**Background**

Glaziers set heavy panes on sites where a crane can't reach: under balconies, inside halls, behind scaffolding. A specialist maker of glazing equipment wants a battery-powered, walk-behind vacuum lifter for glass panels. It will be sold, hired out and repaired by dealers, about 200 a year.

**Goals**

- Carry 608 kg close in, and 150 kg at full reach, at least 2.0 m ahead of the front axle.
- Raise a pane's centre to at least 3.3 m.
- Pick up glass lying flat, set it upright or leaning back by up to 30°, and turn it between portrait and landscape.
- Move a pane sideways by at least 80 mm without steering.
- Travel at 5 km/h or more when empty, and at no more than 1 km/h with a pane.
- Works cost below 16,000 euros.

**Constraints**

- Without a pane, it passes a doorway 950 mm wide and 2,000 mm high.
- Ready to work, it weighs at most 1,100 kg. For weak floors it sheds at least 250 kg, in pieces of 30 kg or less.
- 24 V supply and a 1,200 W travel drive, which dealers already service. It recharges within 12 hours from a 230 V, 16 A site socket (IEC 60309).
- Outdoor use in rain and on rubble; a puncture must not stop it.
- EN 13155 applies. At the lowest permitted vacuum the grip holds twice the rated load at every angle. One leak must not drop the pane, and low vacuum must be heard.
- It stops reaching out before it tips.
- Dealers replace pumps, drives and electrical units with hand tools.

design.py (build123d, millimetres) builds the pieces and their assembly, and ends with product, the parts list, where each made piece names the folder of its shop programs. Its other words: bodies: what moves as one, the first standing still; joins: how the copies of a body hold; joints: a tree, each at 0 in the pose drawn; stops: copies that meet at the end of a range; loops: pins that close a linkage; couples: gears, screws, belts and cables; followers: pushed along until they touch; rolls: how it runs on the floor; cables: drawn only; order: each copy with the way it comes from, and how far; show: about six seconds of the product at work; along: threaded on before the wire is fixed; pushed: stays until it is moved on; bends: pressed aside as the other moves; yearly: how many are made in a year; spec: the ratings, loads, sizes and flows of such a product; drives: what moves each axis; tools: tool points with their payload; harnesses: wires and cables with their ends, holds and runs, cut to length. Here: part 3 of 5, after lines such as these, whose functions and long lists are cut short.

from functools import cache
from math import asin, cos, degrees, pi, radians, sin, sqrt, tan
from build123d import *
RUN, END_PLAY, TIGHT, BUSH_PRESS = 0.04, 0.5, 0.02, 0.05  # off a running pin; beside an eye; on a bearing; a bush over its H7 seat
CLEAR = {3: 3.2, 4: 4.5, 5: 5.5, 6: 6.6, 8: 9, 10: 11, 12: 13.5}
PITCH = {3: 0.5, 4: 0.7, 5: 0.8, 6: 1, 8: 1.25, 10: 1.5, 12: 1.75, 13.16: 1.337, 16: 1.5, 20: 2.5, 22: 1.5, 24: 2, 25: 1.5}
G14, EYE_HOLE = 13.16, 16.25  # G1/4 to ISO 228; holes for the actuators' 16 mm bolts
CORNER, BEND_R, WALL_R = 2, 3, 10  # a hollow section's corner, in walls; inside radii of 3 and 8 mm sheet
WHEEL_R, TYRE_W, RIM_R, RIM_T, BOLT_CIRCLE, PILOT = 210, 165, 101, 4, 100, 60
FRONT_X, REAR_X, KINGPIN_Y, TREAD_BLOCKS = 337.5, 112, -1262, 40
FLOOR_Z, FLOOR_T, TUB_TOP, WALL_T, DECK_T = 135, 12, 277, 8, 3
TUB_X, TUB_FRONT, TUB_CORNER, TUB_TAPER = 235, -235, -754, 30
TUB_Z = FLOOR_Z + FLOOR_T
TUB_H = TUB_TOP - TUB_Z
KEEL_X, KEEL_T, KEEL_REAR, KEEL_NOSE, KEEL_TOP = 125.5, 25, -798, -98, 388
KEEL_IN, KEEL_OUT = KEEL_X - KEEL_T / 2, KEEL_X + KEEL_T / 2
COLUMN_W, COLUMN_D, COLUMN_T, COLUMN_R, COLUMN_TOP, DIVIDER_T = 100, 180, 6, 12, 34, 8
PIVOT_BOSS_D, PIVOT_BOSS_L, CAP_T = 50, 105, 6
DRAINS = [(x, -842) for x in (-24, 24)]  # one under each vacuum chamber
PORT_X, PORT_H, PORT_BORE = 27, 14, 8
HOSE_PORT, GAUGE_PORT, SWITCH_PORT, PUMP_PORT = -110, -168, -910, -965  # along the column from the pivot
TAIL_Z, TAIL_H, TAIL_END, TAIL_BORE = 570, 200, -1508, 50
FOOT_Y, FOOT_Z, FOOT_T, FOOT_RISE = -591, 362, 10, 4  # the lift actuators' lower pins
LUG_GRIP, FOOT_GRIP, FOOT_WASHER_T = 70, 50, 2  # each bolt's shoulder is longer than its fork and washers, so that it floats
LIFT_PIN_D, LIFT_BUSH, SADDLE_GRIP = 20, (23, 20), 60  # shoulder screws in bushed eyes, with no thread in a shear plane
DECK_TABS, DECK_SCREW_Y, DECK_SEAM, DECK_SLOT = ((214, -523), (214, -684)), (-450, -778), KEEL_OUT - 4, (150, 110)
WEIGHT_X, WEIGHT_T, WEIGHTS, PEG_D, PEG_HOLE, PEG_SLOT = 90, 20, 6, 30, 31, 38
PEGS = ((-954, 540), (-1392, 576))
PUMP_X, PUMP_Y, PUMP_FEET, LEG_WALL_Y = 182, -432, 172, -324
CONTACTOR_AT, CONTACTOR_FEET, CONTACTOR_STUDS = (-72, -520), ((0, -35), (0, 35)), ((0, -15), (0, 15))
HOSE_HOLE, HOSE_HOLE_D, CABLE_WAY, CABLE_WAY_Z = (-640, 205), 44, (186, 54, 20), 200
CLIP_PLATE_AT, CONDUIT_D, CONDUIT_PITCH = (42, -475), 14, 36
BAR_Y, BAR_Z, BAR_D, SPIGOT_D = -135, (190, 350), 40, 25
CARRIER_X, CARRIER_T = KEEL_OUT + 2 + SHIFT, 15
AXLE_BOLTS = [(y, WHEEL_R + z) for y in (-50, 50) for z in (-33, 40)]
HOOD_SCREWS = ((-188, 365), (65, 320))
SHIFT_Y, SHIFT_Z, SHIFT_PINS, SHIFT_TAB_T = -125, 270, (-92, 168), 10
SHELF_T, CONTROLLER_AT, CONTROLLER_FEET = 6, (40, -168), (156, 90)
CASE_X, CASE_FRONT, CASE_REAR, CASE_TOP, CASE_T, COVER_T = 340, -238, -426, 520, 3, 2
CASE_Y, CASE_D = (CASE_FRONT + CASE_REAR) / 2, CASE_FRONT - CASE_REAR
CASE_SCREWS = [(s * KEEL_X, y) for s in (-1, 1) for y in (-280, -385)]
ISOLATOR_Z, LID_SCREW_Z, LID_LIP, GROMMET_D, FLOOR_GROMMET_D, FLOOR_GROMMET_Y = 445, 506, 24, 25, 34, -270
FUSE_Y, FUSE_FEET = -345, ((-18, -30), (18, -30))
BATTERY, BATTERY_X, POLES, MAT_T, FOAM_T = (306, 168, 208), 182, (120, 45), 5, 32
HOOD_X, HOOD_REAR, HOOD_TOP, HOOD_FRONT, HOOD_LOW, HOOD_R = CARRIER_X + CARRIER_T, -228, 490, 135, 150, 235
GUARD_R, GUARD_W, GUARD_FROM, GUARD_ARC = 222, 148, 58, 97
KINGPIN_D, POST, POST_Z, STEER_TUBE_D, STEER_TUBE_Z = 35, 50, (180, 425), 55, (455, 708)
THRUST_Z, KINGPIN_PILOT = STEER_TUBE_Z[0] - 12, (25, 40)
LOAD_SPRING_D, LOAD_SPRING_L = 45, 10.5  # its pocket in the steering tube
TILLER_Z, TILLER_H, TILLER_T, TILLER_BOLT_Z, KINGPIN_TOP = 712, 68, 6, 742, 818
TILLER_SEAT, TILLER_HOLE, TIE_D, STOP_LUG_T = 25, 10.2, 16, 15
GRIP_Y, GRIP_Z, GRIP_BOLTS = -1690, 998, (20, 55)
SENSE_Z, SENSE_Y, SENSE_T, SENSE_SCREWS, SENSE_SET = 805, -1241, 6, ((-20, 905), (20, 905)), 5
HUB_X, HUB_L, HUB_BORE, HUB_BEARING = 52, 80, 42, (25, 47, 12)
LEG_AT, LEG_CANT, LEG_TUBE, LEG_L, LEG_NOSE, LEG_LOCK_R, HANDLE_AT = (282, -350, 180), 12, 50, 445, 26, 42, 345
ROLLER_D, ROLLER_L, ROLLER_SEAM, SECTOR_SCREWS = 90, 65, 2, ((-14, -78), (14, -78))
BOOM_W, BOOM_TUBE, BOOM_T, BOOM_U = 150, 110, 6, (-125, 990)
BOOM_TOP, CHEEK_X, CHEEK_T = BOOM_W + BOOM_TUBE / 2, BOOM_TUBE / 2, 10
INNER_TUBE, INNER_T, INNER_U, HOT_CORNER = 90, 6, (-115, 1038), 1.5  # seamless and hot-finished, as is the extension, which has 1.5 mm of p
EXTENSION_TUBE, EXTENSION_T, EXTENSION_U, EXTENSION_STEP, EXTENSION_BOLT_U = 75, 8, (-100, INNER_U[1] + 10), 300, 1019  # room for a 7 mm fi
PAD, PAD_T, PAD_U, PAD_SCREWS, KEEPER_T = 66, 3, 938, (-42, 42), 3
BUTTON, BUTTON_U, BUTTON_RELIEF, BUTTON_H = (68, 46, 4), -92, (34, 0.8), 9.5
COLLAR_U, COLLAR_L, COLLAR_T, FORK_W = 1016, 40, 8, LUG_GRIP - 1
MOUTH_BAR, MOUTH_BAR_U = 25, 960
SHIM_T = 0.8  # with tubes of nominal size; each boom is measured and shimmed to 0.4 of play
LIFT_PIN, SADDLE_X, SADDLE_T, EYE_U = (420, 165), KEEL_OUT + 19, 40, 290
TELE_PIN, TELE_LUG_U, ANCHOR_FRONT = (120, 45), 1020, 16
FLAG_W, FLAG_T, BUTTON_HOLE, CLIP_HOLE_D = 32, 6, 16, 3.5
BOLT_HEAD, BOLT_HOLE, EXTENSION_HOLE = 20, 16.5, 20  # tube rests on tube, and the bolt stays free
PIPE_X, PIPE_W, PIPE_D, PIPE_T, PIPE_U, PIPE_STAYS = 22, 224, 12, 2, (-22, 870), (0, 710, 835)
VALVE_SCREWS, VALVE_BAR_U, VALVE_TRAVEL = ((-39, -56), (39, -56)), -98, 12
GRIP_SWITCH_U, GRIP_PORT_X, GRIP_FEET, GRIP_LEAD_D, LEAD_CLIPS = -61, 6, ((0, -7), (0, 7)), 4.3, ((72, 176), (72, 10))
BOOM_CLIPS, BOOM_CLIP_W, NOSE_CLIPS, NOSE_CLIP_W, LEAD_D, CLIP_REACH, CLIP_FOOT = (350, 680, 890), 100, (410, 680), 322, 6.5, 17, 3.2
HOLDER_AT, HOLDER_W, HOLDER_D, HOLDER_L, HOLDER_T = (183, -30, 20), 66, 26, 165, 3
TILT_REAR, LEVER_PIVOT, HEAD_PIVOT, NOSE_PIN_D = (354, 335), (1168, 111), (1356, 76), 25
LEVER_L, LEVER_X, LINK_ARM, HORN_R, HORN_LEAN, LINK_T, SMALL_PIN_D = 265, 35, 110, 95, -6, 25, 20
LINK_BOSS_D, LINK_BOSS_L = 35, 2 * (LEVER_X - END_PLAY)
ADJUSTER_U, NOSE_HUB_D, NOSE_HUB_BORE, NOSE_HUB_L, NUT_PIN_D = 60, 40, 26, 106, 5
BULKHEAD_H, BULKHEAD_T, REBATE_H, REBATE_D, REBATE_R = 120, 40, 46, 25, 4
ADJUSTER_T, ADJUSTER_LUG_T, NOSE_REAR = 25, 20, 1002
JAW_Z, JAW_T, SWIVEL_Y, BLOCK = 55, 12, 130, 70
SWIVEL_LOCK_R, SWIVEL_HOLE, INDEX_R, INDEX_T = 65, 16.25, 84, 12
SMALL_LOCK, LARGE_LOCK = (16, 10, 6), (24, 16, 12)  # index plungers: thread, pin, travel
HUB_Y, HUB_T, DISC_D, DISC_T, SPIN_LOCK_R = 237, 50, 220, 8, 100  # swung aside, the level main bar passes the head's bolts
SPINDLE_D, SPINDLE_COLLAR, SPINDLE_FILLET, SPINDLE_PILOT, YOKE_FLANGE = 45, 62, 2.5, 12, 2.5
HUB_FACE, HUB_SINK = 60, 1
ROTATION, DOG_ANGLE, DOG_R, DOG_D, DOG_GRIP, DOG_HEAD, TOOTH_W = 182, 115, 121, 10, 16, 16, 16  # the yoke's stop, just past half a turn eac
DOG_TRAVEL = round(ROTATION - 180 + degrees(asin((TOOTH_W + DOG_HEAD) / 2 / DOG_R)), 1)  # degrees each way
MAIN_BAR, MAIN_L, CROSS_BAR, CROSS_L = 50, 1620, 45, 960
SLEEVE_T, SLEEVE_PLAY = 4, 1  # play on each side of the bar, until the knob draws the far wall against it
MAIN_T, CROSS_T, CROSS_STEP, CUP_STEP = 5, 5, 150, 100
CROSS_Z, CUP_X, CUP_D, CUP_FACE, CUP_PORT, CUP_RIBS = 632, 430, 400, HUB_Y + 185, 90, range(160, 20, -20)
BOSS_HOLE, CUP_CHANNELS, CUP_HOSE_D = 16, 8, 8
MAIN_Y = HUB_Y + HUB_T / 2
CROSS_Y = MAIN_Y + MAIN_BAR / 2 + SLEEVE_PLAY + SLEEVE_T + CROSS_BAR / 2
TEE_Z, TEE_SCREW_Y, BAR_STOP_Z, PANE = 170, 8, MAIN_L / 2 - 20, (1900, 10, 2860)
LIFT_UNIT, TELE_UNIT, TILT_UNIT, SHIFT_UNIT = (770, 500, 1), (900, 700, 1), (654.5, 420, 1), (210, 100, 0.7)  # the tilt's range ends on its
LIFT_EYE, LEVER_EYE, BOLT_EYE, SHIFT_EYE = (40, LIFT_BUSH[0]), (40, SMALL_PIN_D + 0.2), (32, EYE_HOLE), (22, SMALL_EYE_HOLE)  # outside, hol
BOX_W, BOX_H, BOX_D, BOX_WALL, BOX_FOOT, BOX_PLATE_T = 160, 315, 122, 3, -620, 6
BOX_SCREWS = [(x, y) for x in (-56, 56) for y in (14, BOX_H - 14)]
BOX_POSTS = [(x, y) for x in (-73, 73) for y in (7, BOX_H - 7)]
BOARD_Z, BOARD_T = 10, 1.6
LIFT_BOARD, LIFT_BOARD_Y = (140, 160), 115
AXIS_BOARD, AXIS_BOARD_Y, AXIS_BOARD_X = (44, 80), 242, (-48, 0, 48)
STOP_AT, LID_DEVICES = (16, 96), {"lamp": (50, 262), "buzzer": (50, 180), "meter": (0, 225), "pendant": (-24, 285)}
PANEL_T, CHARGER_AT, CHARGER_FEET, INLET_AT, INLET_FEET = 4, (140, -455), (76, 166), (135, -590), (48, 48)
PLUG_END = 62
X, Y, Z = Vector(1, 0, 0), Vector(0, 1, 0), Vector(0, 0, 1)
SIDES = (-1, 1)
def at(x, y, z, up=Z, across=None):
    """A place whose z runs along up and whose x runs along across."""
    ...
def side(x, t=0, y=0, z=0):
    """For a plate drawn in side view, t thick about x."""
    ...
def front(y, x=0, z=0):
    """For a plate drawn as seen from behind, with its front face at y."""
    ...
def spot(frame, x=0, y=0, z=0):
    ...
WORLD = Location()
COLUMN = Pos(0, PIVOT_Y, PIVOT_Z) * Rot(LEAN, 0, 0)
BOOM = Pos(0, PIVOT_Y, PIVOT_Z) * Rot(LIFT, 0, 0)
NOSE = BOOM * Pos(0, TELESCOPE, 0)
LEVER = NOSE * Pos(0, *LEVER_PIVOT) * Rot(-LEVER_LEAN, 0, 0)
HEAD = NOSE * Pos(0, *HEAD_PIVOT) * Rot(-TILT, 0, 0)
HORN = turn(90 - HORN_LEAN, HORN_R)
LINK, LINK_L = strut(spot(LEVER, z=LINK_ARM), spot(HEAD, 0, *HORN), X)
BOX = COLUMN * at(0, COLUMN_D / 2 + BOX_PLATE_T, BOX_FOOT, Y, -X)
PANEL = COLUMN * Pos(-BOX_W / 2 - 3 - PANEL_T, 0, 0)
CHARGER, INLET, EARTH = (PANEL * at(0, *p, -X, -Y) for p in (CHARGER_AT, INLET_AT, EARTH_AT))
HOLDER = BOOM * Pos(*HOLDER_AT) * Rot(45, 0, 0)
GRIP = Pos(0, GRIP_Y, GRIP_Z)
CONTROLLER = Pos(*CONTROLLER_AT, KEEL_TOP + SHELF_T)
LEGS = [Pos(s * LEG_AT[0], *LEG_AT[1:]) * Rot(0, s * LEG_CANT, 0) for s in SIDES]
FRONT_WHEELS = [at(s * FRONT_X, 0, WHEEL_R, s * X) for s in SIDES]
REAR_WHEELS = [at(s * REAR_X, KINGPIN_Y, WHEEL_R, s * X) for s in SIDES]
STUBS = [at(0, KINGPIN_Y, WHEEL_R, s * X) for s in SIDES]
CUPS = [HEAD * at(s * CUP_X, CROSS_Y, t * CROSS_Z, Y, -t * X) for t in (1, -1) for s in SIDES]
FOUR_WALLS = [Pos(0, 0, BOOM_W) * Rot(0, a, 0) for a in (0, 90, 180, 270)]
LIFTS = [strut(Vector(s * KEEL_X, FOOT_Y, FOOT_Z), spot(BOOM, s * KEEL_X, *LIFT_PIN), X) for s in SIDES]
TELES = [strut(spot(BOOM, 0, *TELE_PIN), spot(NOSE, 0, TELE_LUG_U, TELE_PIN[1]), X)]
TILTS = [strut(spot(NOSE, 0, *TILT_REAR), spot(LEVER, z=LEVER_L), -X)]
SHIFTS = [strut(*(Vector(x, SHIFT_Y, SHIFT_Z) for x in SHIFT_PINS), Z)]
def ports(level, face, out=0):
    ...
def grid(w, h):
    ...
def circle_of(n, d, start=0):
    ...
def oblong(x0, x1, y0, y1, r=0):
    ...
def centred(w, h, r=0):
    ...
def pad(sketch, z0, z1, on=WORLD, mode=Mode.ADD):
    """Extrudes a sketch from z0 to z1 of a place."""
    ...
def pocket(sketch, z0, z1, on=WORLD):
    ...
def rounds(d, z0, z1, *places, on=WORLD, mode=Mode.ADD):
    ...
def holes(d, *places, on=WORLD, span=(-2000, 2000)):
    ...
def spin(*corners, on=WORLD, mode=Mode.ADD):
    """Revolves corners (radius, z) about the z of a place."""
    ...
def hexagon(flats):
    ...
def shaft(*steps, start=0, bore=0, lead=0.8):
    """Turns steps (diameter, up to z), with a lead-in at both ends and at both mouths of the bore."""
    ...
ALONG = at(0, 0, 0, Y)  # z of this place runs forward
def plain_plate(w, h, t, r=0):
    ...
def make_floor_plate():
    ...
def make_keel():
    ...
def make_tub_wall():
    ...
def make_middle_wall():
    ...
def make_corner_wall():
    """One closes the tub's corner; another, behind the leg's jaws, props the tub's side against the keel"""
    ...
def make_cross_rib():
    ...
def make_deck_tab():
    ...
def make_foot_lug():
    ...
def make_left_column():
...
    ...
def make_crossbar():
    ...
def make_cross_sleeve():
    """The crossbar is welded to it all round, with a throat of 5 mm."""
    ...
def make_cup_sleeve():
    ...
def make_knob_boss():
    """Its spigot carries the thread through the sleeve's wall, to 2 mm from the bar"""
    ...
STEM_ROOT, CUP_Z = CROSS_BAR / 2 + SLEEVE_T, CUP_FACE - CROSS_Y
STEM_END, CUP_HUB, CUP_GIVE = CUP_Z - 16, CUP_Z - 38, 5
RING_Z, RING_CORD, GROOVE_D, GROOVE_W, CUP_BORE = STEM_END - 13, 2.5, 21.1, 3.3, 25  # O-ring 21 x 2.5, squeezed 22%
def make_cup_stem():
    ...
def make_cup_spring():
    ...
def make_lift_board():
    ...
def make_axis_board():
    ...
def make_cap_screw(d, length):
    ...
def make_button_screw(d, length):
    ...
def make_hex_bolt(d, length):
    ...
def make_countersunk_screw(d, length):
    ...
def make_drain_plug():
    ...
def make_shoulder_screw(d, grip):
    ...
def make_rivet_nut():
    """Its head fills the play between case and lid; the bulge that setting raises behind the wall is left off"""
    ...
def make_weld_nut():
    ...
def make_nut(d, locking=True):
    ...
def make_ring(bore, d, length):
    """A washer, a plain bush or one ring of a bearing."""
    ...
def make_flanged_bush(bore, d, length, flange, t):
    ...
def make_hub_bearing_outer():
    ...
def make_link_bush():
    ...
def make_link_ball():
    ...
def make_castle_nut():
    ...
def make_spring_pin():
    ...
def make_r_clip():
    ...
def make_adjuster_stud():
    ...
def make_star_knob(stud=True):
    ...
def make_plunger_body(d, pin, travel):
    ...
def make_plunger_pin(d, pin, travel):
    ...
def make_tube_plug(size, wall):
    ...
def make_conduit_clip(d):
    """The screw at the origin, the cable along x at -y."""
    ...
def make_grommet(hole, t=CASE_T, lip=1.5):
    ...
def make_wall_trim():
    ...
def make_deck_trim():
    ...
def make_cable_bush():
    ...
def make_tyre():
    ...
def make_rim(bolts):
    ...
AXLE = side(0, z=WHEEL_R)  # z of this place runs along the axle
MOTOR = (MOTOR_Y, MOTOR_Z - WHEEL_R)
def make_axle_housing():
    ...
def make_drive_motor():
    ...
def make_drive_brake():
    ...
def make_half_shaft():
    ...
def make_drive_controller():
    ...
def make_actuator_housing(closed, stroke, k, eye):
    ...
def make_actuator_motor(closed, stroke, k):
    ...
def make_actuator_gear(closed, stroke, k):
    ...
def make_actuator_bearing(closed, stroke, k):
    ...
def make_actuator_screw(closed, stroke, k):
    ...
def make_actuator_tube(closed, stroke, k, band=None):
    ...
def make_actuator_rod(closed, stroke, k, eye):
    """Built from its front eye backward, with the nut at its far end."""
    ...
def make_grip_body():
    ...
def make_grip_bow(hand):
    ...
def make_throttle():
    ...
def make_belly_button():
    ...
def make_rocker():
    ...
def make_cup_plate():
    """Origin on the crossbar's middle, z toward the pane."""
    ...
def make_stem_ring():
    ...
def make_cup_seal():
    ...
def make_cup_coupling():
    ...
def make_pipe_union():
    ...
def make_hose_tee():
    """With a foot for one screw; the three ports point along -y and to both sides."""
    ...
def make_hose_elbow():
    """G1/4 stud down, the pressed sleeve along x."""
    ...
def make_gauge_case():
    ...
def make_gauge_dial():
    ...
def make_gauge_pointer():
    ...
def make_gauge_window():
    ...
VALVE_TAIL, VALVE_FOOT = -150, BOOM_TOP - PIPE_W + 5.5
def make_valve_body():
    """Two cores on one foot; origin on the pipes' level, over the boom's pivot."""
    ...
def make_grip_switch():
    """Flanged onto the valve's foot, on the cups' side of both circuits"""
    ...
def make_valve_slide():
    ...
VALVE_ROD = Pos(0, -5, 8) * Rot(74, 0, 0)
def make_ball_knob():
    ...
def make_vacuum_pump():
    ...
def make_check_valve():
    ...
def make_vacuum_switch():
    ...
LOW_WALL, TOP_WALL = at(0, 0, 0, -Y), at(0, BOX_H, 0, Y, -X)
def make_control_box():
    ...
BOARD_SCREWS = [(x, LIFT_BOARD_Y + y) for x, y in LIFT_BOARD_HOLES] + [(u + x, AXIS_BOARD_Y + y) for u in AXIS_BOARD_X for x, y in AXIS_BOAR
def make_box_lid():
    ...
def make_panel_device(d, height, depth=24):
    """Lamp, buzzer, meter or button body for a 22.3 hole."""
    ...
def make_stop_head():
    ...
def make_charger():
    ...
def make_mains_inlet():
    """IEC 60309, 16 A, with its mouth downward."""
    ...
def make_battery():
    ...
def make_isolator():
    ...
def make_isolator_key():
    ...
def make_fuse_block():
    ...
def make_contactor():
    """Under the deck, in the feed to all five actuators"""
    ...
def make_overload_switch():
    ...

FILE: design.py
def make_imbalance_switch():
    """Stands between the foot lugs, which keep it from turning."""
    with BuildPart() as switch:
        pad(oblong(-11.5, 11.5, -22, 44, 2), 0, 5)
        pad(centred(20, 44, 2), 5, 50)
        tip = FOOT_Z - TUB_TOP - LIFT_EYE[0] / 2 - 0.1
        rounds(8, 50, 55)  # plunger
        rounds(5, 55, tip)  # its screw and lock nut, set until the eye presses it in by 2 of its 5 mm
        for span in ((55, 58), (tip - 3.5, tip)):
            pad(hexagon(8), *span)
        holes(CLEAR[5], (0, 36))
    return switch.part


def make_pendant():
    with BuildPart() as pendant:
        pad(oblong(-HOLDER_W / 2 + 3, HOLDER_W / 2 - 3, 3, 22, 4), 8, HOLDER_L, front(0))
        for row in (Pos(0, -28 - 28 * k) for k in range(4)):
            for x in (-13, 13):
                pad(centred(20, 20, 4), 22, 23, row * Pos(x, 0))
            pocket(centred(HOLDER_W, 0.8), 21.5, 22, row * Pos(0, -14))  # seam between the rows
        pad(centred(46, 22, 4), 22, 22.5, Pos(0, -144))  # the field under the keys is the enabling key
        rounds(12, HOLDER_L, HOLDER_L + 14, on=front(0, z=13))
    return pendant.part


def make_pendant_socket():
    with BuildPart() as socket:
        shaft((22, 0), (28, 3), (22, 18), start=-16, lead=0.5)
        holes(16, span=(8, 18))
    return socket.part


def make_pendant_plug():
    with BuildPart() as plug:
        spin((0, 9), (8, 9), (8, 18), (9.5, 18), (9.5, 44, 2), (5, 48), (4, PLUG_END), (0, PLUG_END))
    return plug.part


def make_pane():
    return plain_plate(PANE[0], PANE[2], PANE[1])


# ======== Places that several pieces share ========
def each(piece, places):
    return [place * piece for place in places]


def pair(frame, x, y=0, z=0):
    """Left and right at x from the middle, each facing outward."""
    return [frame * at(s * x, y, z, s * X) for s in SIDES]


def twin(frame, x, t, y=0, z=0):
    """Two plates, t thick, whose inner faces lie x from the middle."""
    return [frame * side(s * (x + t / 2), t, y, z) for s in SIDES]


def raised(places, z):
    return [place * Pos(0, 0, z) for place in places]


def spread(frame, places, z=0):
    return [frame * Pos(x, y, z) for x, y in places]


FLIP, HALF_TURN = Rot(0, 180, 0), Rot(0, 0, 180)
TUB_MID, DECK_Z, SKIN_X = TUB_Z + TUB_H / 2, TUB_TOP + DECK_T, CHEEK_X + CHEEK_T
STEERING, FUSES = Pos(0, KINGPIN_Y, 0), Pos(0, FUSE_Y, TUB_TOP + CASE_T)
OUTWARD = [LEGS[0] * HALF_TURN, LEGS[1]]
CONTACTOR = Pos(*CONTACTOR_AT, TUB_Z)
LEG_ENDS = [leg * front(-LEG_L) for leg in LEGS]
HANDLES = [leg * Pos(0, -HANDLE_AT, LEG_TUBE / 2) for leg in LEGS]
VALVE, SWIVEL = BOOM * Pos(0, 0, PIPE_W), HEAD * Pos(0, SWIVEL_Y, 0)
GRIP_SWITCH = VALVE * Pos(0, GRIP_SWITCH_U, VALVE_FOOT)
DOG = HEAD * front(LOCK_TAB_Y) * Rot(0, 0, DOG_ANGLE + DOG_TRAVEL) * Pos(DOG_R, 0)  # it lies at the low end of its slot
ADJUSTERS = [NOSE * at(s * (SKIN_X + ADJUSTER_T / 2), *HEAD_PIVOT, -Y, s * X) for s in SIDES]
BAR_HALVES = [HEAD * Pos(0, MAIN_Y, 0), HEAD * Pos(0, MAIN_Y, 0) * FLIP]
TEES = [half * at(MAIN_BAR / 2, TEE_SCREW_Y - 17, TEE_Z, X, -Z) for half in BAR_HALVES]
HOSE_CLIPS = [half * at(-MAIN_BAR / 2, -TEE_SCREW_Y, TEE_Z, -X, -Z) for half in BAR_HALVES]  # keep the long cup hoses out of the yoke's stop
FOOT_HEADS = pair(WORLD, KEEL_X + FOOT_GRIP / 2, FOOT_Y, FOOT_Z)
FOOT_NUTS = [p * FLIP for p in pair(WORLD, KEEL_X - FOOT_GRIP / 2, FOOT_Y, FOOT_Z)]
CLAMPS = [HEAD * at(-MAIN_BAR / 2, MAIN_Y, t * CROSS_Z, -X) for t in (1, -1)] + [cup * at(0, 0, -CROSS_BAR / 2, -Z) for cup in CUPS]
COUPLINGS = [cup * at(0, CUP_PORT, CUP_Z - 26, -Z) for cup in CUPS]
UNIONS = [BOOM * at(s * PIPE_X, PIPE_U[1], PIPE_W, Y) for s in SIDES]
ELBOWS = [p * Rot(0, 0, 145) for p in ports(HOSE_PORT, -1, PORT_H)] + [VALVE * front(VALVE_TAIL, s * PIPE_X) * Rot(0, 0, 205 + 10 * s) for s in SIDES]
GAUGES = ports(GAUGE_PORT, -1, PORT_H)
LOCKS = {"left leg lock": OUTWARD[0] * Pos(LEG_LOCK_R, 0, LEG_UPPER_Z + 12), "right leg lock": OUTWARD[1] * Pos(LEG_LOCK_R, 0, LEG_UPPER_Z + 12),
         "rotation lock": HEAD * front(LOCK_TAB_Y - 12, z=SPIN_LOCK_R), "valve lock": VALVE * at(-49, VALVE_BAR_U, 0, -X)}
SWIVEL_LOCK = SWIVEL * Pos(0, -SWIVEL_LOCK_R, JAW_Z + JAW_T)
PADS = [BOOM * wall * Pos(0, PAD_U, CHEEK_X - BOOM_T) for wall in FOUR_WALLS]
BUTTONS = [NOSE * wall * Pos(0, BUTTON_U, INNER_TUBE / 2) for wall in FOUR_WALLS]
BAR_STOPS = [half * at(0, s * MAIN_BAR / 2, BAR_STOP_Z, s * Y) for half in BAR_HALVES for s in SIDES]
CLIPS = [BOOM * at(-CHEEK_X, u, BOOM_CLIP_W + CLIP_REACH, -X, -Y) for u in BOOM_CLIPS] + [NOSE * at(-SKIN_X, u, NOSE_CLIP_W + CLIP_REACH, -X, -Y) for u in NOSE_CLIPS]
CLIP_PLATE = COLUMN * at(COLUMN_W / 2, *CLIP_PLATE_AT, X, -Z)
CLIPS += [CLIP_PLATE * Pos(0, s * CONDUIT_PITCH / 2, 8) for s in SIDES]
SMALL_CLIPS = [BOOM * at(-x, *place, -X, Z) for x, place in zip((CHEEK_X, SKIN_X), LEAD_CLIPS)]
PAD_SEATS = [p * Pos(0, u, BOOM_T) for p in PADS for u in PAD_SCREWS]
PIN_ENDS = [*[leg * at(0, 0, LEG_LOWER_Z, -Z) for leg in LEGS], LEVER * at(-LEVER_GRIP / 2, 0, LINK_ARM, -X), HEAD * at(-HORN_GRIP / 2, *HORN, -X), SWIVEL * at(0, 0, -SWIVEL_GRIP / 2, -Z),
            LEVER * at(-LEVER_GRIP / 2, 0, LEVER_L, -X)]
SHIFT_EYES = [Pos(x, SHIFT_Y, SHIFT_Z) for x in SHIFT_PINS]
BAR_ENDS = [place for z in BAR_Z for place in pair(WORLD, HOOD_X, BAR_Y, z)]
PEG_ROOTS = [place for y, z in PEGS for place in pair(WORLD, COLUMN_W / 2, y, z)]
STACK = WEIGHT_X + WEIGHTS * WEIGHT_T - COLUMN_W / 2
PUMPS, FEET = ([Pos(s * x, y, z) for s in SIDES] for x, y, z in ((PUMP_X, PUMP_Y, TUB_Z), (KEEL_X, FOOT_Y, TUB_TOP)))
BATTERIES = [Pos(s * BATTERY_X, CASE_Y, TUB_TOP + CASE_T + MAT_T) * Rot(0, 0, 90 + 90 * s) for s in SIDES]
ISOLATOR, SENSOR = front(CASE_REAR, z=ISOLATOR_Z), front(SENSE_Y - SENSE_T)
STOP = BOX * TOP_WALL * Pos(-STOP_AT[0], STOP_AT[1])
DEVICES = {name: BOX * Pos(x, y, BOX_D + 4) for name, (x, y) in LID_DEVICES.items()}
PINNED = NOSE * at(-SKIN_X - BOLT_HEAD, EXTENSION_BOLT_U, BOOM_W, X)
ACTUATORS = {"Lift": (LIFTS, LIFT_UNIT), "Telescope": (TELES, TELE_UNIT), "Tilt": (TILTS, TILT_UNIT), "Shift": (SHIFTS, SHIFT_UNIT)}


def actuator(kind, make, **option):
    struts, unit = ACTUATORS[kind]
    return each(make(*unit, **option), [frame * Pos(0, 0, length if make is make_actuator_rod else 0) for frame, length in struts])


if __name__ == "__main__":
    assembly = Compound(children=[
        Pos(0, 0, FLOOR_Z) * make_floor_plate(),  # Floor plate-1
        *each(make_keel(), twin(WORLD, KEEL_IN, KEEL_T)),  # Keel
        *each(make_tub_wall(), [Pos(0, 0, TUB_MID) * FLIP, Pos(0, 0, TUB_MID)]),  # Tub wall
        front(TUB_FRONT) * make_middle_wall(),  # Middle wall-1
        *each(make_corner_wall(), [front(y, s * (KEEL_OUT + TUB_X - WALL_T) / 2, TUB_MID) for y in (TUB_FRONT, LEG_WALL_Y) for s in SIDES]),  # Corner wall
        *each(make_cross_rib(), [front(KEEL_REAR, s * (COLUMN_W / 2 + 36), TUB_MID) for s in SIDES]),  # Cross rib
        *each(make_deck_tab(), [Pos(s * x, y, TUB_TOP - 8) for s in SIDES for x, y in DECK_TABS]),  # Deck tab
        *each(make_foot_lug(), [p for s in SIDES for p in twin(Pos(s * KEEL_X, FOOT_Y, FOOT_Z), KEEL_T / 2, FOOT_T)]),  # Foot lug
        COLUMN * make_left_column(),  # Left column-1
        COLUMN * make_right_column(),  # Right column-1
        COLUMN * side(0, DIVIDER_T) * make_divider(),  # Divider-1
        *each(make_column_cap(), raised([COLUMN * HALF_TURN, COLUMN], COLUMN_TOP)),  # Column cap
        *each(make_drain_plug(), [p * FLIP for p in spread(WORLD, DRAINS, FLOOR_Z)]),  # Drain plug
        COLUMN * side(0, PIVOT_BOSS_L) * make_pivot_boss(),  # Pivot boss-1
        *each(make_port_boss(), ports(HOSE_PORT, -1) + ports(GAUGE_PORT, -1) + ports(SWITCH_PORT, 1) + ports(PUMP_PORT, 1)),  # Port boss
        Pos(0, 0, TAIL_Z) * make_tail_beam(),  # Tail beam-1
        STEERING * Pos(0, 0, STEER_TUBE_Z[0]) * make_steering_tube(),  # Steering tube-1
        STEERING * Pos(0, 0, TAIL_Z - TAIL_H / 2 - 12) * make_steering_stop(),  # Steering stop-1
        *each(make_weight_peg(), PEG_ROOTS),  # Weight peg
        CLIP_PLATE * make_clip_plate(),  # Clip plate-1
        Pos(0, 0, SENSE_Z) * make_sensor_shelf(),  # Sensor shelf-1
        side(0, SENSE_T) * make_sensor_web(),  # Sensor web-1
        front(SENSE_Y) * make_sensor_plate(),  # Sensor plate-1
        *each(make_shift_tab(), [Pos(0, 0, SHIFT_Z + z) for z in (-9 - SHIFT_TAB_T, 9)]),  # Shift tab
        Pos(0, 0, KEEL_TOP) * make_controller_shelf(),  # Controller shelf-1
        BOX * Pos(0, 0, -BOX_PLATE_T) * make_box_plate(),  # Box plate-1
        PANEL * front(0) * make_charger_panel(),  # Charger panel-1
        *each(make_upper_leg_jaw(), raised(OUTWARD, LEG_UPPER_Z)),  # Upper leg jaw
        *each(make_lower_leg_jaw(), raised(OUTWARD, LEG_LOWER_Z)),  # Lower leg jaw

        *each(make_weight(), [p for k in range(WEIGHTS) for p in twin(WORLD, WEIGHT_X + k * WEIGHT_T, WEIGHT_T)]),  # Weight
        *each(make_weight_cap(), raised(PEG_ROOTS, STACK)),  # Weight cap
        *each(make_countersunk_screw(12, 30), raised(PEG_ROOTS, STACK + 9)),  # Weight screw
        Pos(0, 0, TUB_TOP) * make_deck(),  # Deck-1
        *each(make_pump_cover(), [Pos(0, 0, DECK_Z) * FLIP, Pos(0, 0, TUB_TOP)]),  # Pump cover
        *each(make_button_screw(6, 12), spread(WORLD, DECK_SCREWS + COVER_SCREWS, DECK_Z)),  # Deck screw
        Pos(0, SLOT_Y + DECK_SLOT[1] / 2, TUB_TOP) * make_deck_trim(),  # Deck trim-1
        front(TUB_FRONT, z=CABLE_WAY_Z) * make_wall_trim(),  # Wall trim-1

        *each(make_cable_bush(), twin(WORLD, KEEL_IN, KEEL_T, *HOSE_HOLE)),  # Cable bush
        Pos(0, 0, TUB_TOP) * make_case_floor(),  # Case floor-1
        *each(make_case_wall(), [Pos(0, CASE_Y, 0), Pos(0, CASE_Y, 0) * HALF_TURN]),  # Case wall
        *each(make_button_screw(8, 16), spread(WORLD, CASE_SCREWS, TUB_TOP + CASE_T)),  # Case screw
        Pos(0, CASE_Y, CASE_TOP + COVER_T) * FLIP * make_case_lid(),  # Case lid-1
        *each(make_rivet_nut(), [at(0, CASE_Y + s * CASE_D / 2, LID_SCREW_Z, s * Y) for s in SIDES]),  # Rivet nut
        *each(make_weld_nut(), [p * FLIP for p in spread(FUSES, FUSE_FEET, -CASE_T)]),  # Weld nut
        *each(make_battery_stop(), twin(WORLD, BATTERY_X - BATTERY[0] / 2 - END_PLAY - CASE_T, CASE_T, CASE_Y, TUB_TOP + CASE_T + 9)),  # Battery stop
        *each(make_cap_screw(6, 16), [at(0, CASE_Y + s * LID_Y, LID_SCREW_Z, s * Y) for s in SIDES]),  # Case lid screw
        *each(make_battery_mat(), raised(BATTERIES, -MAT_T)),  # Battery mat
        *each(make_battery_pad(), [Pos(s * BATTERY_X, CASE_Y, CASE_TOP - FOAM_T) for s in SIDES]),  # Battery pad
        side(0) * make_hood_skin(),  # Hood skin-1
        *each(make_hood_side(), twin(WORLD, HOOD_X, COVER_T)),  # Hood side
        *each(make_mudguard(), [p * Rot(0, 0, GUARD_FROM) for p in twin(WORLD, HOOD_X + COVER_T, GUARD_W, z=WHEEL_R)]),  # Mudguard
        *each(make_button_screw(6, 12), [p for y, z in HOOD_SCREWS for p in pair(WORLD, HOOD_X + COVER_T, y, z)]),  # Hood screw

        *each(make_flanged_bush(40, 44, 26, 53, 2), [p for z in BAR_Z for p in pair(WORLD, KEEL_OUT, BAR_Y, z)]),  # Guide bush
        *each(make_guide_bar(), [side(0, 2 * (HOOD_X - 1), BAR_Y, z) for z in BAR_Z]),  # Guide bar
        *each(make_carrier_plate(), twin(WORLD, CARRIER_X, CARRIER_T)),  # Carrier plate
        *each(make_carrier_tab(), [SHIFT_EYES[1] * Pos(0, 0, z) for z in (-9 - SHIFT_TAB_T, 9)]),  # Carrier tab
        *each(make_hex_bolt(12, 25), raised(BAR_ENDS, 6)),  # Bar bolt
        *each(make_cap_screw(8, 50), raised(SHIFT_EYES, 9 + SHIFT_TAB_T)),  # Shift bolt
        *each(make_nut(8), [p * FLIP for p in raised(SHIFT_EYES, -9 - SHIFT_TAB_T)]),  # Shift nut
        AXLE * make_axle_housing(),  # Axle housing-1
        AXLE * Pos(*MOTOR) * make_drive_motor(),  # Drive motor-1
        AXLE * Pos(*MOTOR) * make_drive_brake(),  # Drive brake-1
        *each(make_half_shaft(), FRONT_WHEELS),  # Half shaft
        *each(make_hex_bolt(12, 30), [p for y, z in AXLE_BOLTS for p in pair(WORLD, HOOD_X, y, z)]),  # Axle bolt
        *each(make_tyre(), FRONT_WHEELS + REAR_WHEELS),  # Tyre
        *each(make_rim(4), FRONT_WHEELS),  # Front rim
        *each(make_rim(5), REAR_WHEELS),  # Rear rim
        *each(make_hex_bolt(12, 20), [p for wheel in FRONT_WHEELS for p in spread(wheel, circle_of(4, BOLT_CIRCLE), RIM_T)]),  # Front wheel bolt
        *each(make_hex_bolt(12, 20), [p for wheel in REAR_WHEELS for p in spread(wheel, circle_of(5, BOLT_CIRCLE), RIM_T)]),  # Rear wheel bolt

        *each(make_ring(35, 39 + BUSH_PRESS, 30), [STEERING * Pos(0, 0, z) for z in (STEER_TUBE_Z[0] + LOAD_SPRING_L, STEER_TUBE_Z[1] - 30)]),  # Kingpin bush
        STEERING * Pos(0, 0, STEER_TUBE_Z[0]) * make_ring(37.5, LOAD_SPRING_D - 1, LOAD_SPRING_L),  # Load spring-1
        STEERING * Pos(0, 0, THRUST_Z) * make_ring(35, 52, 8),  # Thrust bearing shaft washer-1
        STEERING * Pos(0, 0, THRUST_Z + 8) * make_ring(37, 52, 4),  # Thrust bearing housing washer-1
        STEERING * make_kingpin(),  # Kingpin-1
        STEERING * make_steering_post(),  # Steering post-1
        STEERING * side(0, STOP_LUG_T) * make_steering_lug(),  # Steering lug-1
        *each(make_stub_axle(), STUBS),  # Stub axle
        *each(make_rear_hub(), STUBS),  # Rear hub
        *each(make_ring(25, 32, 12), [stub * Pos(0, 0, z) for stub in STUBS for z in (HUB_X, HUB_X + HUB_L - 12)]),  # Hub bearing inner
        *each(make_hub_bearing_outer(), [stub * Pos(0, 0, z) for stub in STUBS for z in (HUB_X, HUB_X + HUB_L - 12)]),  # Hub bearing outer
        *each(make_hub_spacer(), raised(STUBS, HUB_X + 12)),  # Hub spacer
        *each(make_ring(25.1, 35, 3), raised(STUBS, HUB_X + HUB_L)),  # Hub washer
        *each(make_nut(20), raised(STUBS, HUB_X + HUB_L + 3)),  # Hub nut
        STEERING * Pos(0, 0, TILLER_Z) * make_tiller_hub(),  # Tiller hub-1
        *each(make_tiller_plate(), twin(WORLD, POST / 2, TILLER_T)),  # Tiller plate
        *each(make_tiller_tie(), [side(0, POST, y, z) for y, z in TILLER_TIES]),  # Tiller tie
        STEERING * at(-POST / 2 - TILLER_T, 0, TILLER_BOLT_Z, -X) * make_cap_screw(10, 75),  # Tiller bolt-1
        STEERING * at(POST / 2 + TILLER_T, 0, TILLER_BOLT_Z, X) * make_nut(10),  # Tiller nut-1
        GRIP * make_grip_body(),  # Grip body-1
        GRIP * make_grip_bow(-1),  # Left grip bow-1
        GRIP * make_grip_bow(1),  # Right grip bow-1
        *each(make_throttle(), [GRIP * at(s * 64, -184, 10, X) for s in SIDES]),  # Throttle
        GRIP * Pos(0, -236, 0) * make_belly_button(),  # Belly button-1
        *each(make_rocker(), [GRIP * Pos(s * 70, -96, 34) * Rot(0, 0, s * 15) for s in SIDES]),  # Rocker
        *each(make_button_screw(8, 16), [p for y in GRIP_BOLTS for p in pair(GRIP, POST / 2 + TILLER_T, y)]),  # Grip screw

        *each(make_leg_knuckle(), LEGS),  # Leg knuckle
        *each(make_leg_tube(), LEGS),  # Leg tube
        *each(make_leg_sector(), [LEGS[0] * Pos(0, 0, LEG_TUBE / 2 + 6) * FLIP, LEGS[1] * Pos(0, 0, LEG_TUBE / 2)]),  # Leg sector
        *each(make_button_screw(6, 16), [p for leg in LEGS for p in spread(leg, SECTOR_SCREWS, LEG_TUBE / 2 + 6)]),  # Sector screw
        *each(make_roller_stub(), LEG_ENDS),  # Roller stub
        *each(make_leg_roller(), raised(LEG_ENDS, 8.2)),  # Leg roller
        *each(make_ring(10.5, 30, 2.5), raised(LEG_ENDS, ROLLER_L - 1.5)),  # Roller washer
        *each(make_button_screw(10, 16), raised(LEG_ENDS, ROLLER_L + 1)),  # Roller screw
        *each(make_leg_handle(), HANDLES),  # Leg handle
        *each(make_star_knob(False), [p * HANDLE_TIP * Pos(0, 0, -14) for p in HANDLES]),  # Leg knob
        *each(make_leg_pin(), raised(PIN_ENDS[:2], -LEG_GRIP)),  # Leg pin
        *each(make_ring(10.5, 30, 2.5), PIN_ENDS),  # End washer
        *each(make_button_screw(10, 16), raised(PIN_ENDS, 2.5)),  # End screw
        *each(make_plunger_body(*SMALL_LOCK), LOCKS.values()),  # Plunger body
        *each(make_plunger_pin(*SMALL_LOCK), LOCKS.values()),  # Plunger pin
        SWIVEL_LOCK * make_plunger_body(*LARGE_LOCK),  # Large plunger body-1
        SWIVEL_LOCK * make_plunger_pin(*LARGE_LOCK),  # Large plunger pin-1

        BOOM * Pos(0, 0, BOOM_W) * make_boom_tube(),  # Boom tube-1
        BOOM * front(BOOM_U[0], z=BOOM_W) * make_boom_cap(),  # Boom cap-1
        BOOM * side(CORNER * BOOM_T - CHEEK_X, 0, MOUTH_BAR_U, BOOM_W - (BOOM_TUBE + MOUTH_BAR) / 2) * make_mouth_bar(),  # Mouth bar-1
        *each(make_cheek(), twin(BOOM, CHEEK_X, CHEEK_T)),  # Cheek
        *each(make_anchor_block(), [BOOM * front(TELE_PIN[0] + ANCHOR_FRONT, z=TELE_PIN[1]) * HALF_TURN, NOSE * front(TILT_REAR[0] + ANCHOR_FRONT, z=TILT_REAR[1])]),  # Anchor block
        BOOM * front(LIFT_PIN[0] + SADDLE_T / 2) * make_saddle(),  # Saddle-1
        BOOM * front(EYE_U + 6) * make_lifting_eye(),  # Lifting eye-1
        *each(make_pipe_stay(), [BOOM * front(u + 3) for u in PIPE_STAYS]),  # Pipe stay
        *each(make_vacuum_pipe(), [BOOM * at(s * PIPE_X, 0, PIPE_W, Y) for s in SIDES]),  # Vacuum pipe
        VALVE * side(-43, 12, VALVE_BAR_U) * make_valve_lug(),  # Valve lug-1
        HOLDER * Pos((SKIN_X - HOLDER_AT[0] + HOLDER_W / 2 - 8) / 2, -30, -8) * make_holder_arm(),  # Holder arm-1
        HOLDER * front(0) * make_pendant_holder(),  # Pendant holder-1
        HOLDER * front(-HOLDER_L) * make_holder_foot(),  # Holder foot-1
        *each(make_flanged_bush(30, 34, 26, 42, 2), pair(BOOM, PIVOT_BOSS_L / 2)),  # Pivot bush
        BOOM * side(-SKIN_X) * make_pivot_pin(),  # Pivot pin-1
        *each(make_pivot_flag(), twin(BOOM, SKIN_X, FLAG_T)),  # Pivot flag
        *each(make_hex_bolt(12, 25), pair(BOOM, SKIN_X + FLAG_T)),  # Pivot bolt
        *each(make_hex_bolt(8, 16), pair(BOOM, SKIN_X + FLAG_T, z=FLAG_W)),  # Flag bolt
        NOSE * Pos(0, 0, BOOM_W) * make_inner_tube(),  # Inner tube-1
        NOSE * front(INNER_U[0], z=BOOM_W) * make_inner_cap(),  # Inner cap-1
        NOSE * front(COLLAR_U + COLLAR_L / 2, z=TELE_PIN[1]) * make_telescope_lug(),  # Telescope lug-1
        *each(make_collar_plate(), twin(NOSE, INNER_TUBE / 2, COLLAR_T, COLLAR_U, BOOM_W)),  # Collar plate
        *each(make_wear_pad(), raised(PADS, -SHIM_T - PAD_T)),  # Wear pad
        *each(make_pad_shim(), raised(PADS, -SHIM_T)),  # Pad shim
        *each(make_pad_keeper(), raised(PADS, -KEEPER_T)),  # Pad keeper
        *each(make_ring(5.3, 10, 1), PAD_SEATS),  # Pad washer
        *each(make_button_screw(5, 10), raised(PAD_SEATS, 1)),  # Pad screw
        *each(make_wear_button(), [p * FLIP for p in raised(BUTTONS, SHIM_T + PAD_T)]),  # Wear button
        *each(make_button_shim(), BUTTONS),  # Button shim
        NOSE * Pos(0, 0, BOOM_W) * make_extension_tube(),  # Extension tube-1
        PINNED * make_extension_bolt(),  # Extension bolt-1
        PINNED * Pos(0, 0, CLIP_HOLE) * make_r_clip(),  # Bolt clip-1

        NOSE * front(EXTENSION_U[1] + BULKHEAD_T / 2, z=BOOM_W + REBATE_H - BULKHEAD_H / 2) * make_bulkhead(),  # Bulkhead-1
        *each(make_nose_plate(), twin(NOSE, CHEEK_X, CHEEK_T)),  # Nose plate
        *each(make_adjuster_lug(), raised(ADJUSTERS, ADJUSTER_U - ADJUSTER_LUG_T / 2)),  # Adjuster lug
        *each(make_adjuster_eye(), twin(NOSE, SKIN_X, ADJUSTER_T, *HEAD_PIVOT)),  # Adjuster eye
        *each(make_adjuster_stud(), raised(ADJUSTERS, 14)),  # Adjuster stud
        *each(make_nut(12, False), [p * at(0, 0, ADJUSTER_U + t * ADJUSTER_LUG_T / 2, t * Z, Y) for t in SIDES for p in ADJUSTERS]),  # Adjuster nut
        NOSE * side(-SKIN_X, 0, *LEVER_PIVOT) * make_nose_pin(),  # Nose pin-1
        NOSE * side(-SKIN_X - ADJUSTER_T, 0, *HEAD_PIVOT) * make_head_pin(),  # Head pin-1
        *each(make_pin_washer(), pair(LEVER, SKIN_X) + pair(HEAD, SKIN_X + ADJUSTER_T) + BAR_ENDS),  # Pin washer
        *each(make_hex_bolt(12, 25), pair(LEVER, SKIN_X + 6)),  # Lever bolt
        *each(make_hex_bolt(12, 25), pair(HEAD, SKIN_X + ADJUSTER_T + 6)),  # Head bolt
        *each(make_nose_hub(), [link * side(0, NOSE_HUB_L) for link in (LEVER, HEAD)]),  # Nose hub
        *each(make_flanged_bush(25, 28, 21.5, 35, 1.5), pair(LEVER, NOSE_HUB_L / 2) + pair(HEAD, NOSE_HUB_L / 2)),  # Nose bush
        *each(make_lever_plate(), twin(LEVER, LEVER_X, 10)),  # Lever plate
        *each(make_rod_spacer(), pair(LEVER, KEEL_T / 2, z=LEVER_L)),  # Rod spacer
        LINK * at(LINK_T / 2, 0, 0, -X, -Y) * make_tilt_link(),  # Tilt link-1
        LINK * side(0, LINK_BOSS_L) * make_link_boss(),  # Link boss-1
        *each(make_ring(20, 23 + BUSH_PRESS, 15), pair(LINK, LINK_BOSS_L / 2 - 15)),  # Boss bush
        LINK * side(0, z=LINK_L) * make_link_bush(),  # Link bush-1
        LINK * side(0, z=LINK_L) * make_link_ball(),  # Link ball-1
        *each(make_lever_pin(), raised(PIN_ENDS[2::3], -LEVER_GRIP)),  # Lever pin
        PIN_ENDS[3] * Pos(0, 0, -HORN_GRIP) * make_horn_pin(),  # Horn pin-1
        *each(make_head_side(), twin(HEAD, 38, 10)),  # Head side
        *each(make_horn(), twin(HEAD, LINK_T / 2 + END_PLAY, 10)),  # Horn
        HEAD * Pos(0, 0, JAW_Z) * make_upper_jaw(),  # Upper jaw-1
        HEAD * Pos(0, 0, -JAW_Z - JAW_T) * make_lower_jaw(),  # Lower jaw-1
        PIN_ENDS[4] * Pos(0, 0, -SWIVEL_GRIP) * make_swivel_pin(),  # Swivel pin-1
        SWIVEL * make_swivel_block(),  # Swivel block-1
        *each(make_flanged_bush(20, 23, 21.5, 30, 1.5), [SWIVEL * at(0, 0, z, s * Z) for s, z in zip(SIDES, BLOCK_Z)]),  # Swivel bush
        SWIVEL * Pos(0, 0, JAW_Z - END_PLAY - INDEX_T) * make_index_plate(),  # Index plate-1
        HEAD * ALONG * make_spindle(),  # Spindle-1
        HEAD * front(LOCK_TAB_Y) * make_lock_tab(),  # Lock tab-1
        DOG * FLIP * make_shoulder_screw(DOG_D, DOG_GRIP),  # Stop dog-1
        *each(make_ring(10.5, 18, 1.6), [DOG * Pos(0, 0, DOG_GRIP - 1.6 * k) for k in (2, 1)]),  # Dog washer
        DOG * Pos(0, 0, DOG_GRIP) * make_nut(8),  # Dog nut-1
        HEAD * at(0, NUT_Y - 5, 0, Y) * make_spindle_washer(),  # Spindle washer-1
        HEAD * at(0, NUT_Y, 0, Y) * make_castle_nut(),  # Castle nut-1
        HEAD * side(0, y=NUT_PIN_Y) * make_spring_pin(),  # Spring pin-1

        HEAD * front(HUB_Y + HUB_T) * make_yoke_hub(),  # Yoke hub-1
        *each(make_flanged_bush(45, 50, 26, 58, YOKE_FLANGE), [HEAD * at(0, MAIN_Y + s * (HUB_T / 2 - HUB_SINK), 0, s * Y) for s in SIDES]),  # Yoke bush
        HEAD * front(HUB_Y) * make_yoke_disc(),  # Yoke disc-1
        *each(make_main_bar(), BAR_HALVES),  # Main bar
        *each(make_tube_plug(MAIN_BAR, MAIN_T), raised(BAR_HALVES, MAIN_L / 2)),  # Main bar plug
        *each(make_cap_screw(6, 8), BAR_STOPS),  # Bar stop screw
        *each(make_cross_sleeve(), [BAR_HALVES[0] * Pos(-SLEEVE_PLAY, 0, t * CROSS_Z) for t in (1, -1)]),  # Cross sleeve
        *each(make_crossbar(), [HEAD * side(0, 0, CROSS_Y, t * CROSS_Z) for t in (1, -1)]),  # Crossbar
        *each(make_tube_plug(CROSS_BAR, CROSS_T), [p for t in (1, -1) for p in pair(HEAD, CROSS_L / 2, CROSS_Y, t * CROSS_Z)]),  # Crossbar plug
        *each(make_cup_sleeve(), [HEAD * side(s * CUP_X, 0, CROSS_Y - SLEEVE_PLAY, t * CROSS_Z) for t in (1, -1) for s in SIDES]),  # Cup sleeve
        *each(make_knob_boss(), raised(CLAMPS, 2 * SLEEVE_PLAY + SLEEVE_T)),  # Knob boss
        *each(make_star_knob(), raised(CLAMPS, 20)),  # Star knob
        *each(make_cup_stem(), CUPS),  # Cup stem
        *each(make_cup_spring(), raised(CUPS, STEM_ROOT + 12)),  # Cup spring
        *each(make_stem_ring(), raised(CUPS, RING_Z)),  # Stem ring
        *each(make_cup_plate(), CUPS),  # Cup plate
        *each(make_cup_seal(), CUPS),  # Cup seal
        *each(make_ring(10.5, 35, 3), raised(CUPS, STEM_END)),  # Cup washer
        *each(make_button_screw(10, 16), raised(CUPS, STEM_END + 3)),  # Cup screw
        *each(make_cup_coupling(), COUPLINGS),  # Cup coupling
        *each(make_hose_tee(), TEES),  # Hose tee
        *each(make_cap_screw(5, 10), [tee * Pos(0, 17, 4) for tee in TEES]),  # Tee screw
        HEAD * front(CUP_FACE + PANE[1]) * make_pane(),  # Pane-1

        *actuator("Lift", make_actuator_housing, eye=LIFT_EYE),  # Lift housing
        *actuator("Lift", make_actuator_motor),  # Lift motor
        *actuator("Lift", make_actuator_gear),  # Lift gear
        *actuator("Lift", make_actuator_bearing),  # Lift bearing
        *actuator("Lift", make_actuator_screw),  # Lift spindle
        *actuator("Lift", make_actuator_tube),  # Lift barrel
        *actuator("Lift", make_actuator_rod, eye=LIFT_EYE),  # Lift rod
        *each(make_ring(LIFT_PIN_D, *LIFT_BUSH), [frame * side(0, LIFT_BUSH[1], z=k * length) for k in (0, 1) for frame, length in LIFTS]),  # Lift bush
        *actuator("Telescope", make_actuator_housing, eye=BOLT_EYE),  # Telescope housing
        *actuator("Telescope", make_actuator_motor),  # Telescope motor
        *actuator("Telescope", make_actuator_gear),  # Telescope gear
        *actuator("Telescope", make_actuator_bearing),  # Telescope bearing
        *actuator("Telescope", make_actuator_screw),  # Telescope spindle
        *actuator("Telescope", make_actuator_tube, band=MOUTH_BAR_U - TELE_PIN[0]),  # Telescope barrel
        *actuator("Telescope", make_actuator_rod, eye=BOLT_EYE),  # Telescope rod
        *actuator("Tilt", make_actuator_housing, eye=BOLT_EYE),  # Tilt housing
        *actuator("Tilt", make_actuator_motor),  # Tilt motor
        *actuator("Tilt", make_actuator_gear),  # Tilt gear
        *actuator("Tilt", make_actuator_bearing),  # Tilt bearing
        *actuator("Tilt", make_actuator_screw),  # Tilt spindle
        *actuator("Tilt", make_actuator_tube),  # Tilt barrel
        *actuator("Tilt", make_actuator_rod, eye=LEVER_EYE),  # Tilt rod
        *actuator("Shift", make_actuator_housing, eye=SHIFT_EYE),  # Shift housing
        *actuator("Shift", make_actuator_motor),  # Shift motor
        *actuator("Shift", make_actuator_gear),  # Shift gear
        *actuator("Shift", make_actuator_bearing),  # Shift bearing
        *actuator("Shift", make_actuator_screw),  # Shift spindle
        *actuator("Shift", make_actuator_tube),  # Shift barrel
        *actuator("Shift", make_actuator_rod, eye=SHIFT_EYE),  # Shift rod
        *each(make_shoulder_screw(LIFT_PIN_D, FOOT_GRIP), FOOT_HEADS),  # Foot bolt
        *each(make_ring(20.1, 28, FOOT_WASHER_T), raised(FOOT_HEADS + FOOT_NUTS, -FOOT_WASHER_T)),  # Foot washer
        *each(make_nut(16), FOOT_NUTS),  # Foot nut
        *each(make_shoulder_screw(LIFT_PIN_D, SADDLE_GRIP), pair(BOOM, SADDLE_SEAT + SADDLE_GRIP, *LIFT_PIN)),  # Saddle bolt
        NOSE * at(-LUG_GRIP / 2, TELE_LUG_U, TELE_PIN[1], -X) * make_shoulder_screw(16, LUG_GRIP),  # Lug bolt-1
        NOSE * at(LUG_GRIP / 2, TELE_LUG_U, TELE_PIN[1], X) * make_nut(12),  # Lug nut-1
        *each(make_cap_screw(16, 160), [BOOM * at(-SKIN_X, *TELE_PIN, -X), NOSE * at(-SKIN_X, *TILT_REAR, -X)]),  # Anchor bolt
        *each(make_nut(16), [BOOM * at(SKIN_X, *TELE_PIN, X), NOSE * at(SKIN_X, *TILT_REAR, X)]),  # Anchor nut

        VALVE * make_valve_body(),  # Valve body-1
        VALVE * Pos(0, VALVE_BAR_U, 0) * make_valve_slide(),  # Valve slide-1
        VALVE * Pos(0, VALVE_BAR_U, 0) * VALVE_ROD * Pos(0, 0, 85) * make_ball_knob(),  # Valve knob-1
        *each(make_cap_screw(5, 12), spread(BOOM, VALVE_SCREWS, BOOM_TOP + 5.5)),  # Valve screw
        GRIP_SWITCH * make_grip_switch(),  # Grip switch-1
        *each(make_cap_screw(3, 20), spread(GRIP_SWITCH, GRIP_FEET, 15)),  # Grip switch screw
        BOOM * front(PIPE_STAYS[0] + 3, z=STAY_HOLE_W) * make_grommet(STAY_HOLE, 6, 1),  # Stay grommet-1
        *each(make_pipe_union(), UNIONS),  # Pipe union
        *each(make_hose_elbow(), ELBOWS),  # Hose elbow
        *each(make_gauge_case(), GAUGES),  # Gauge case
        *each(make_gauge_dial(), GAUGES),  # Gauge dial
        *each(make_gauge_pointer(), GAUGES),  # Gauge pointer
        *each(make_gauge_window(), GAUGES),  # Gauge window
        *each(make_vacuum_pump(), PUMPS),  # Vacuum pump
        *each(make_cap_screw(6, 16), [pump * Pos(0, t * PUMP_FEET / 2, 6) for pump in PUMPS for t in SIDES]),  # Pump screw
        *each(make_check_valve(), ports(PUMP_PORT, 1, PORT_H)),  # Check valve
        *each(make_vacuum_switch(), ports(SWITCH_PORT, 1, PORT_H)),  # Vacuum switch

        *each(make_battery(), BATTERIES),  # Battery
        ISOLATOR * make_isolator(),  # Isolator-1
        ISOLATOR * make_isolator_key(),  # Isolator key-1
        ISOLATOR * make_ring(25, 36, 7),  # Isolator nut-1
        FUSES * make_fuse_block(),  # Fuse block-1
        *each(make_cap_screw(6, 16), spread(FUSES, FUSE_FEET, 5)),  # Fuse screw
        CONTACTOR * make_contactor(),  # Contactor-1
        *each(make_cap_screw(5, 12), spread(CONTACTOR, CONTACTOR_FEET, 4)),  # Contactor screw
        front(CASE_FRONT, z=ISOLATOR_Z) * make_grommet(GROMMET_D),  # Grommet-1
        Pos(0, FLOOR_GROMMET_Y, TUB_TOP) * make_grommet(FLOOR_GROMMET_D),  # Floor grommet-1
        CONTROLLER * make_drive_controller(),  # Drive controller-1
        *each(make_cap_screw(5, 12), spread(CONTROLLER, grid(*CONTROLLER_FEET), 6.5)),  # Controller screw
        BOX * make_control_box(),  # Control box-1
        *each(make_cap_screw(5, 8), spread(BOX, BOX_SCREWS, BOX_WALL)),  # Box screw
        BOX * Pos(0, LIFT_BOARD_Y, BOARD_Z) * make_lift_board(),  # Lift board-1
        *each(make_axis_board(), [BOX * Pos(x, AXIS_BOARD_Y, BOARD_Z) for x in AXIS_BOARD_X]),  # Axis board
        *each(make_cap_screw(3, 8), spread(BOX, BOARD_SCREWS, BOARD_Z + BOARD_T)),  # Board screw
        BOX * Pos(0, 0, BOX_D) * make_box_lid(),  # Box lid-1
        *each(make_cap_screw(4, 16), spread(BOX, BOX_POSTS, BOX_D + 4)),  # Box lid screw
        STOP * make_panel_device(30, 11, 40),  # Stop button-1
        STOP * make_stop_head(),  # Stop head-1
        DEVICES["lamp"] * make_panel_device(29, 16),  # Warning lamp-1
        DEVICES["buzzer"] * make_panel_device(30, 10),  # Buzzer-1
        DEVICES["meter"] * make_panel_device(50, 8),  # Battery meter-1
        DEVICES["pendant"] * make_pendant_socket(),  # Pendant socket-1
        DEVICES["pendant"] * make_pendant_plug(),  # Pendant plug-1
        *each(make_ring(22, 29, 6), raised([STOP], -BOX_WALL - 6) + raised(DEVICES.values(), -10)),  # Panel nut
        CHARGER * make_charger(),  # Charger-1
        INLET * make_mains_inlet(),  # Mains inlet-1
        *each(make_cap_screw(4, 8), spread(CHARGER, grid(*CHARGER_FEET), 4) + spread(INLET, grid(*INLET_FEET), 4)),  # Panel screw
        EARTH * make_ring(4.3, 8, 0.5),  # Earth washer-1
        EARTH * Pos(0, 0, 1.3) * make_cap_screw(4, 8),  # Earth screw-1
        SENSOR * make_overload_switch(),  # Overload switch-1
        *each(make_cap_screw(5, 45), spread(SENSOR, SENSE_SCREWS, 30)),  # Overload screw
        *each(make_ring(5.3, 10, 1), spread(SENSOR, SENSE_SCREWS, -SENSE_T - 1)),  # Overload washer
        *each(make_nut(5), [p * FLIP for p in spread(SENSOR, SENSE_SCREWS, -SENSE_T - 1)]),  # Overload nut
        *each(make_imbalance_switch(), FEET),  # Imbalance switch
        *each(make_cap_screw(5, 16), [foot * Pos(0, 36, 5) for foot in FEET]),  # Imbalance screw
        HOLDER * make_pendant(),  # Pendant-1
        *each(make_conduit_clip(CONDUIT_D), CLIPS),  # Conduit clip
        *each(make_conduit_clip(GRIP_LEAD_D), SMALL_CLIPS),  # Lead clip
        *each(make_conduit_clip(CUP_HOSE_D), HOSE_CLIPS),  # Hose clip
        *each(make_button_screw(5, 8), raised(CLIPS + SMALL_CLIPS + HOSE_CLIPS, CLIP_FOOT)),  # Clip screw
    ])


# ======== The product ========
def names(text):
    """Copies from a short list: "Keel" is Keel-1, "Keel-2" itself, "Keel*2" Keel-1 and Keel-2, "Keel-3:4" Keel-3 and Keel-4."""
    out = []
    for word in text.split(", "):
        piece, _, span = word.replace("*", "-1:").partition("-")
        first, _, last = (span or "1").partition(":")
        out += [word] if word[0] == "@" else [f"{piece}-{k}" for k in range(int(first), int(last or first) + 1)]
    return out


def xyz(v):
    return [round(c, 5) for c in v]


S235, S355, PIN_STEEL, ACETAL = "mild steel S235", "structural steel S355", "alloy steel 42CrMo4", "acetal (POM)"
ORANGE, RED, ZINC, BLACK, GREY = "#e8720c paint", "#8f1a22 paint", "zinc steel", "black plastic", "#b4b8bc plastic"


def made(pieces, material, finish, **more):
    return {p: {"folder": p.lower().replace(" ", "_"), "material": material, "finish": finish, **more} for p in pieces.split(", ")}


def unit(bought, material, finish, grams, *threads, **more):
    return {"bought": bought, "material": material, "finish": finish, "grams": grams, **({"threads": list(threads)} if threads else {}), **more}


def thread(d, z0, z1, on=WORLD, male=False, series=PITCH):
    return {"male": male, "d": d, "pitch": series[d], "from": xyz(spot(on, z=z0)), "to": xyz(spot(on, z=z1))}


STUD = thread(G14, 0, -10, male=True)  # set airtight in thread sealant
TRANSAXLE = "transaxle 24 V 1200 W: AC motor with Hall encoder, gearbox 30:1, differential, spring brake 12 Nm, 1600 kg, up to 950 kg on one wheel"
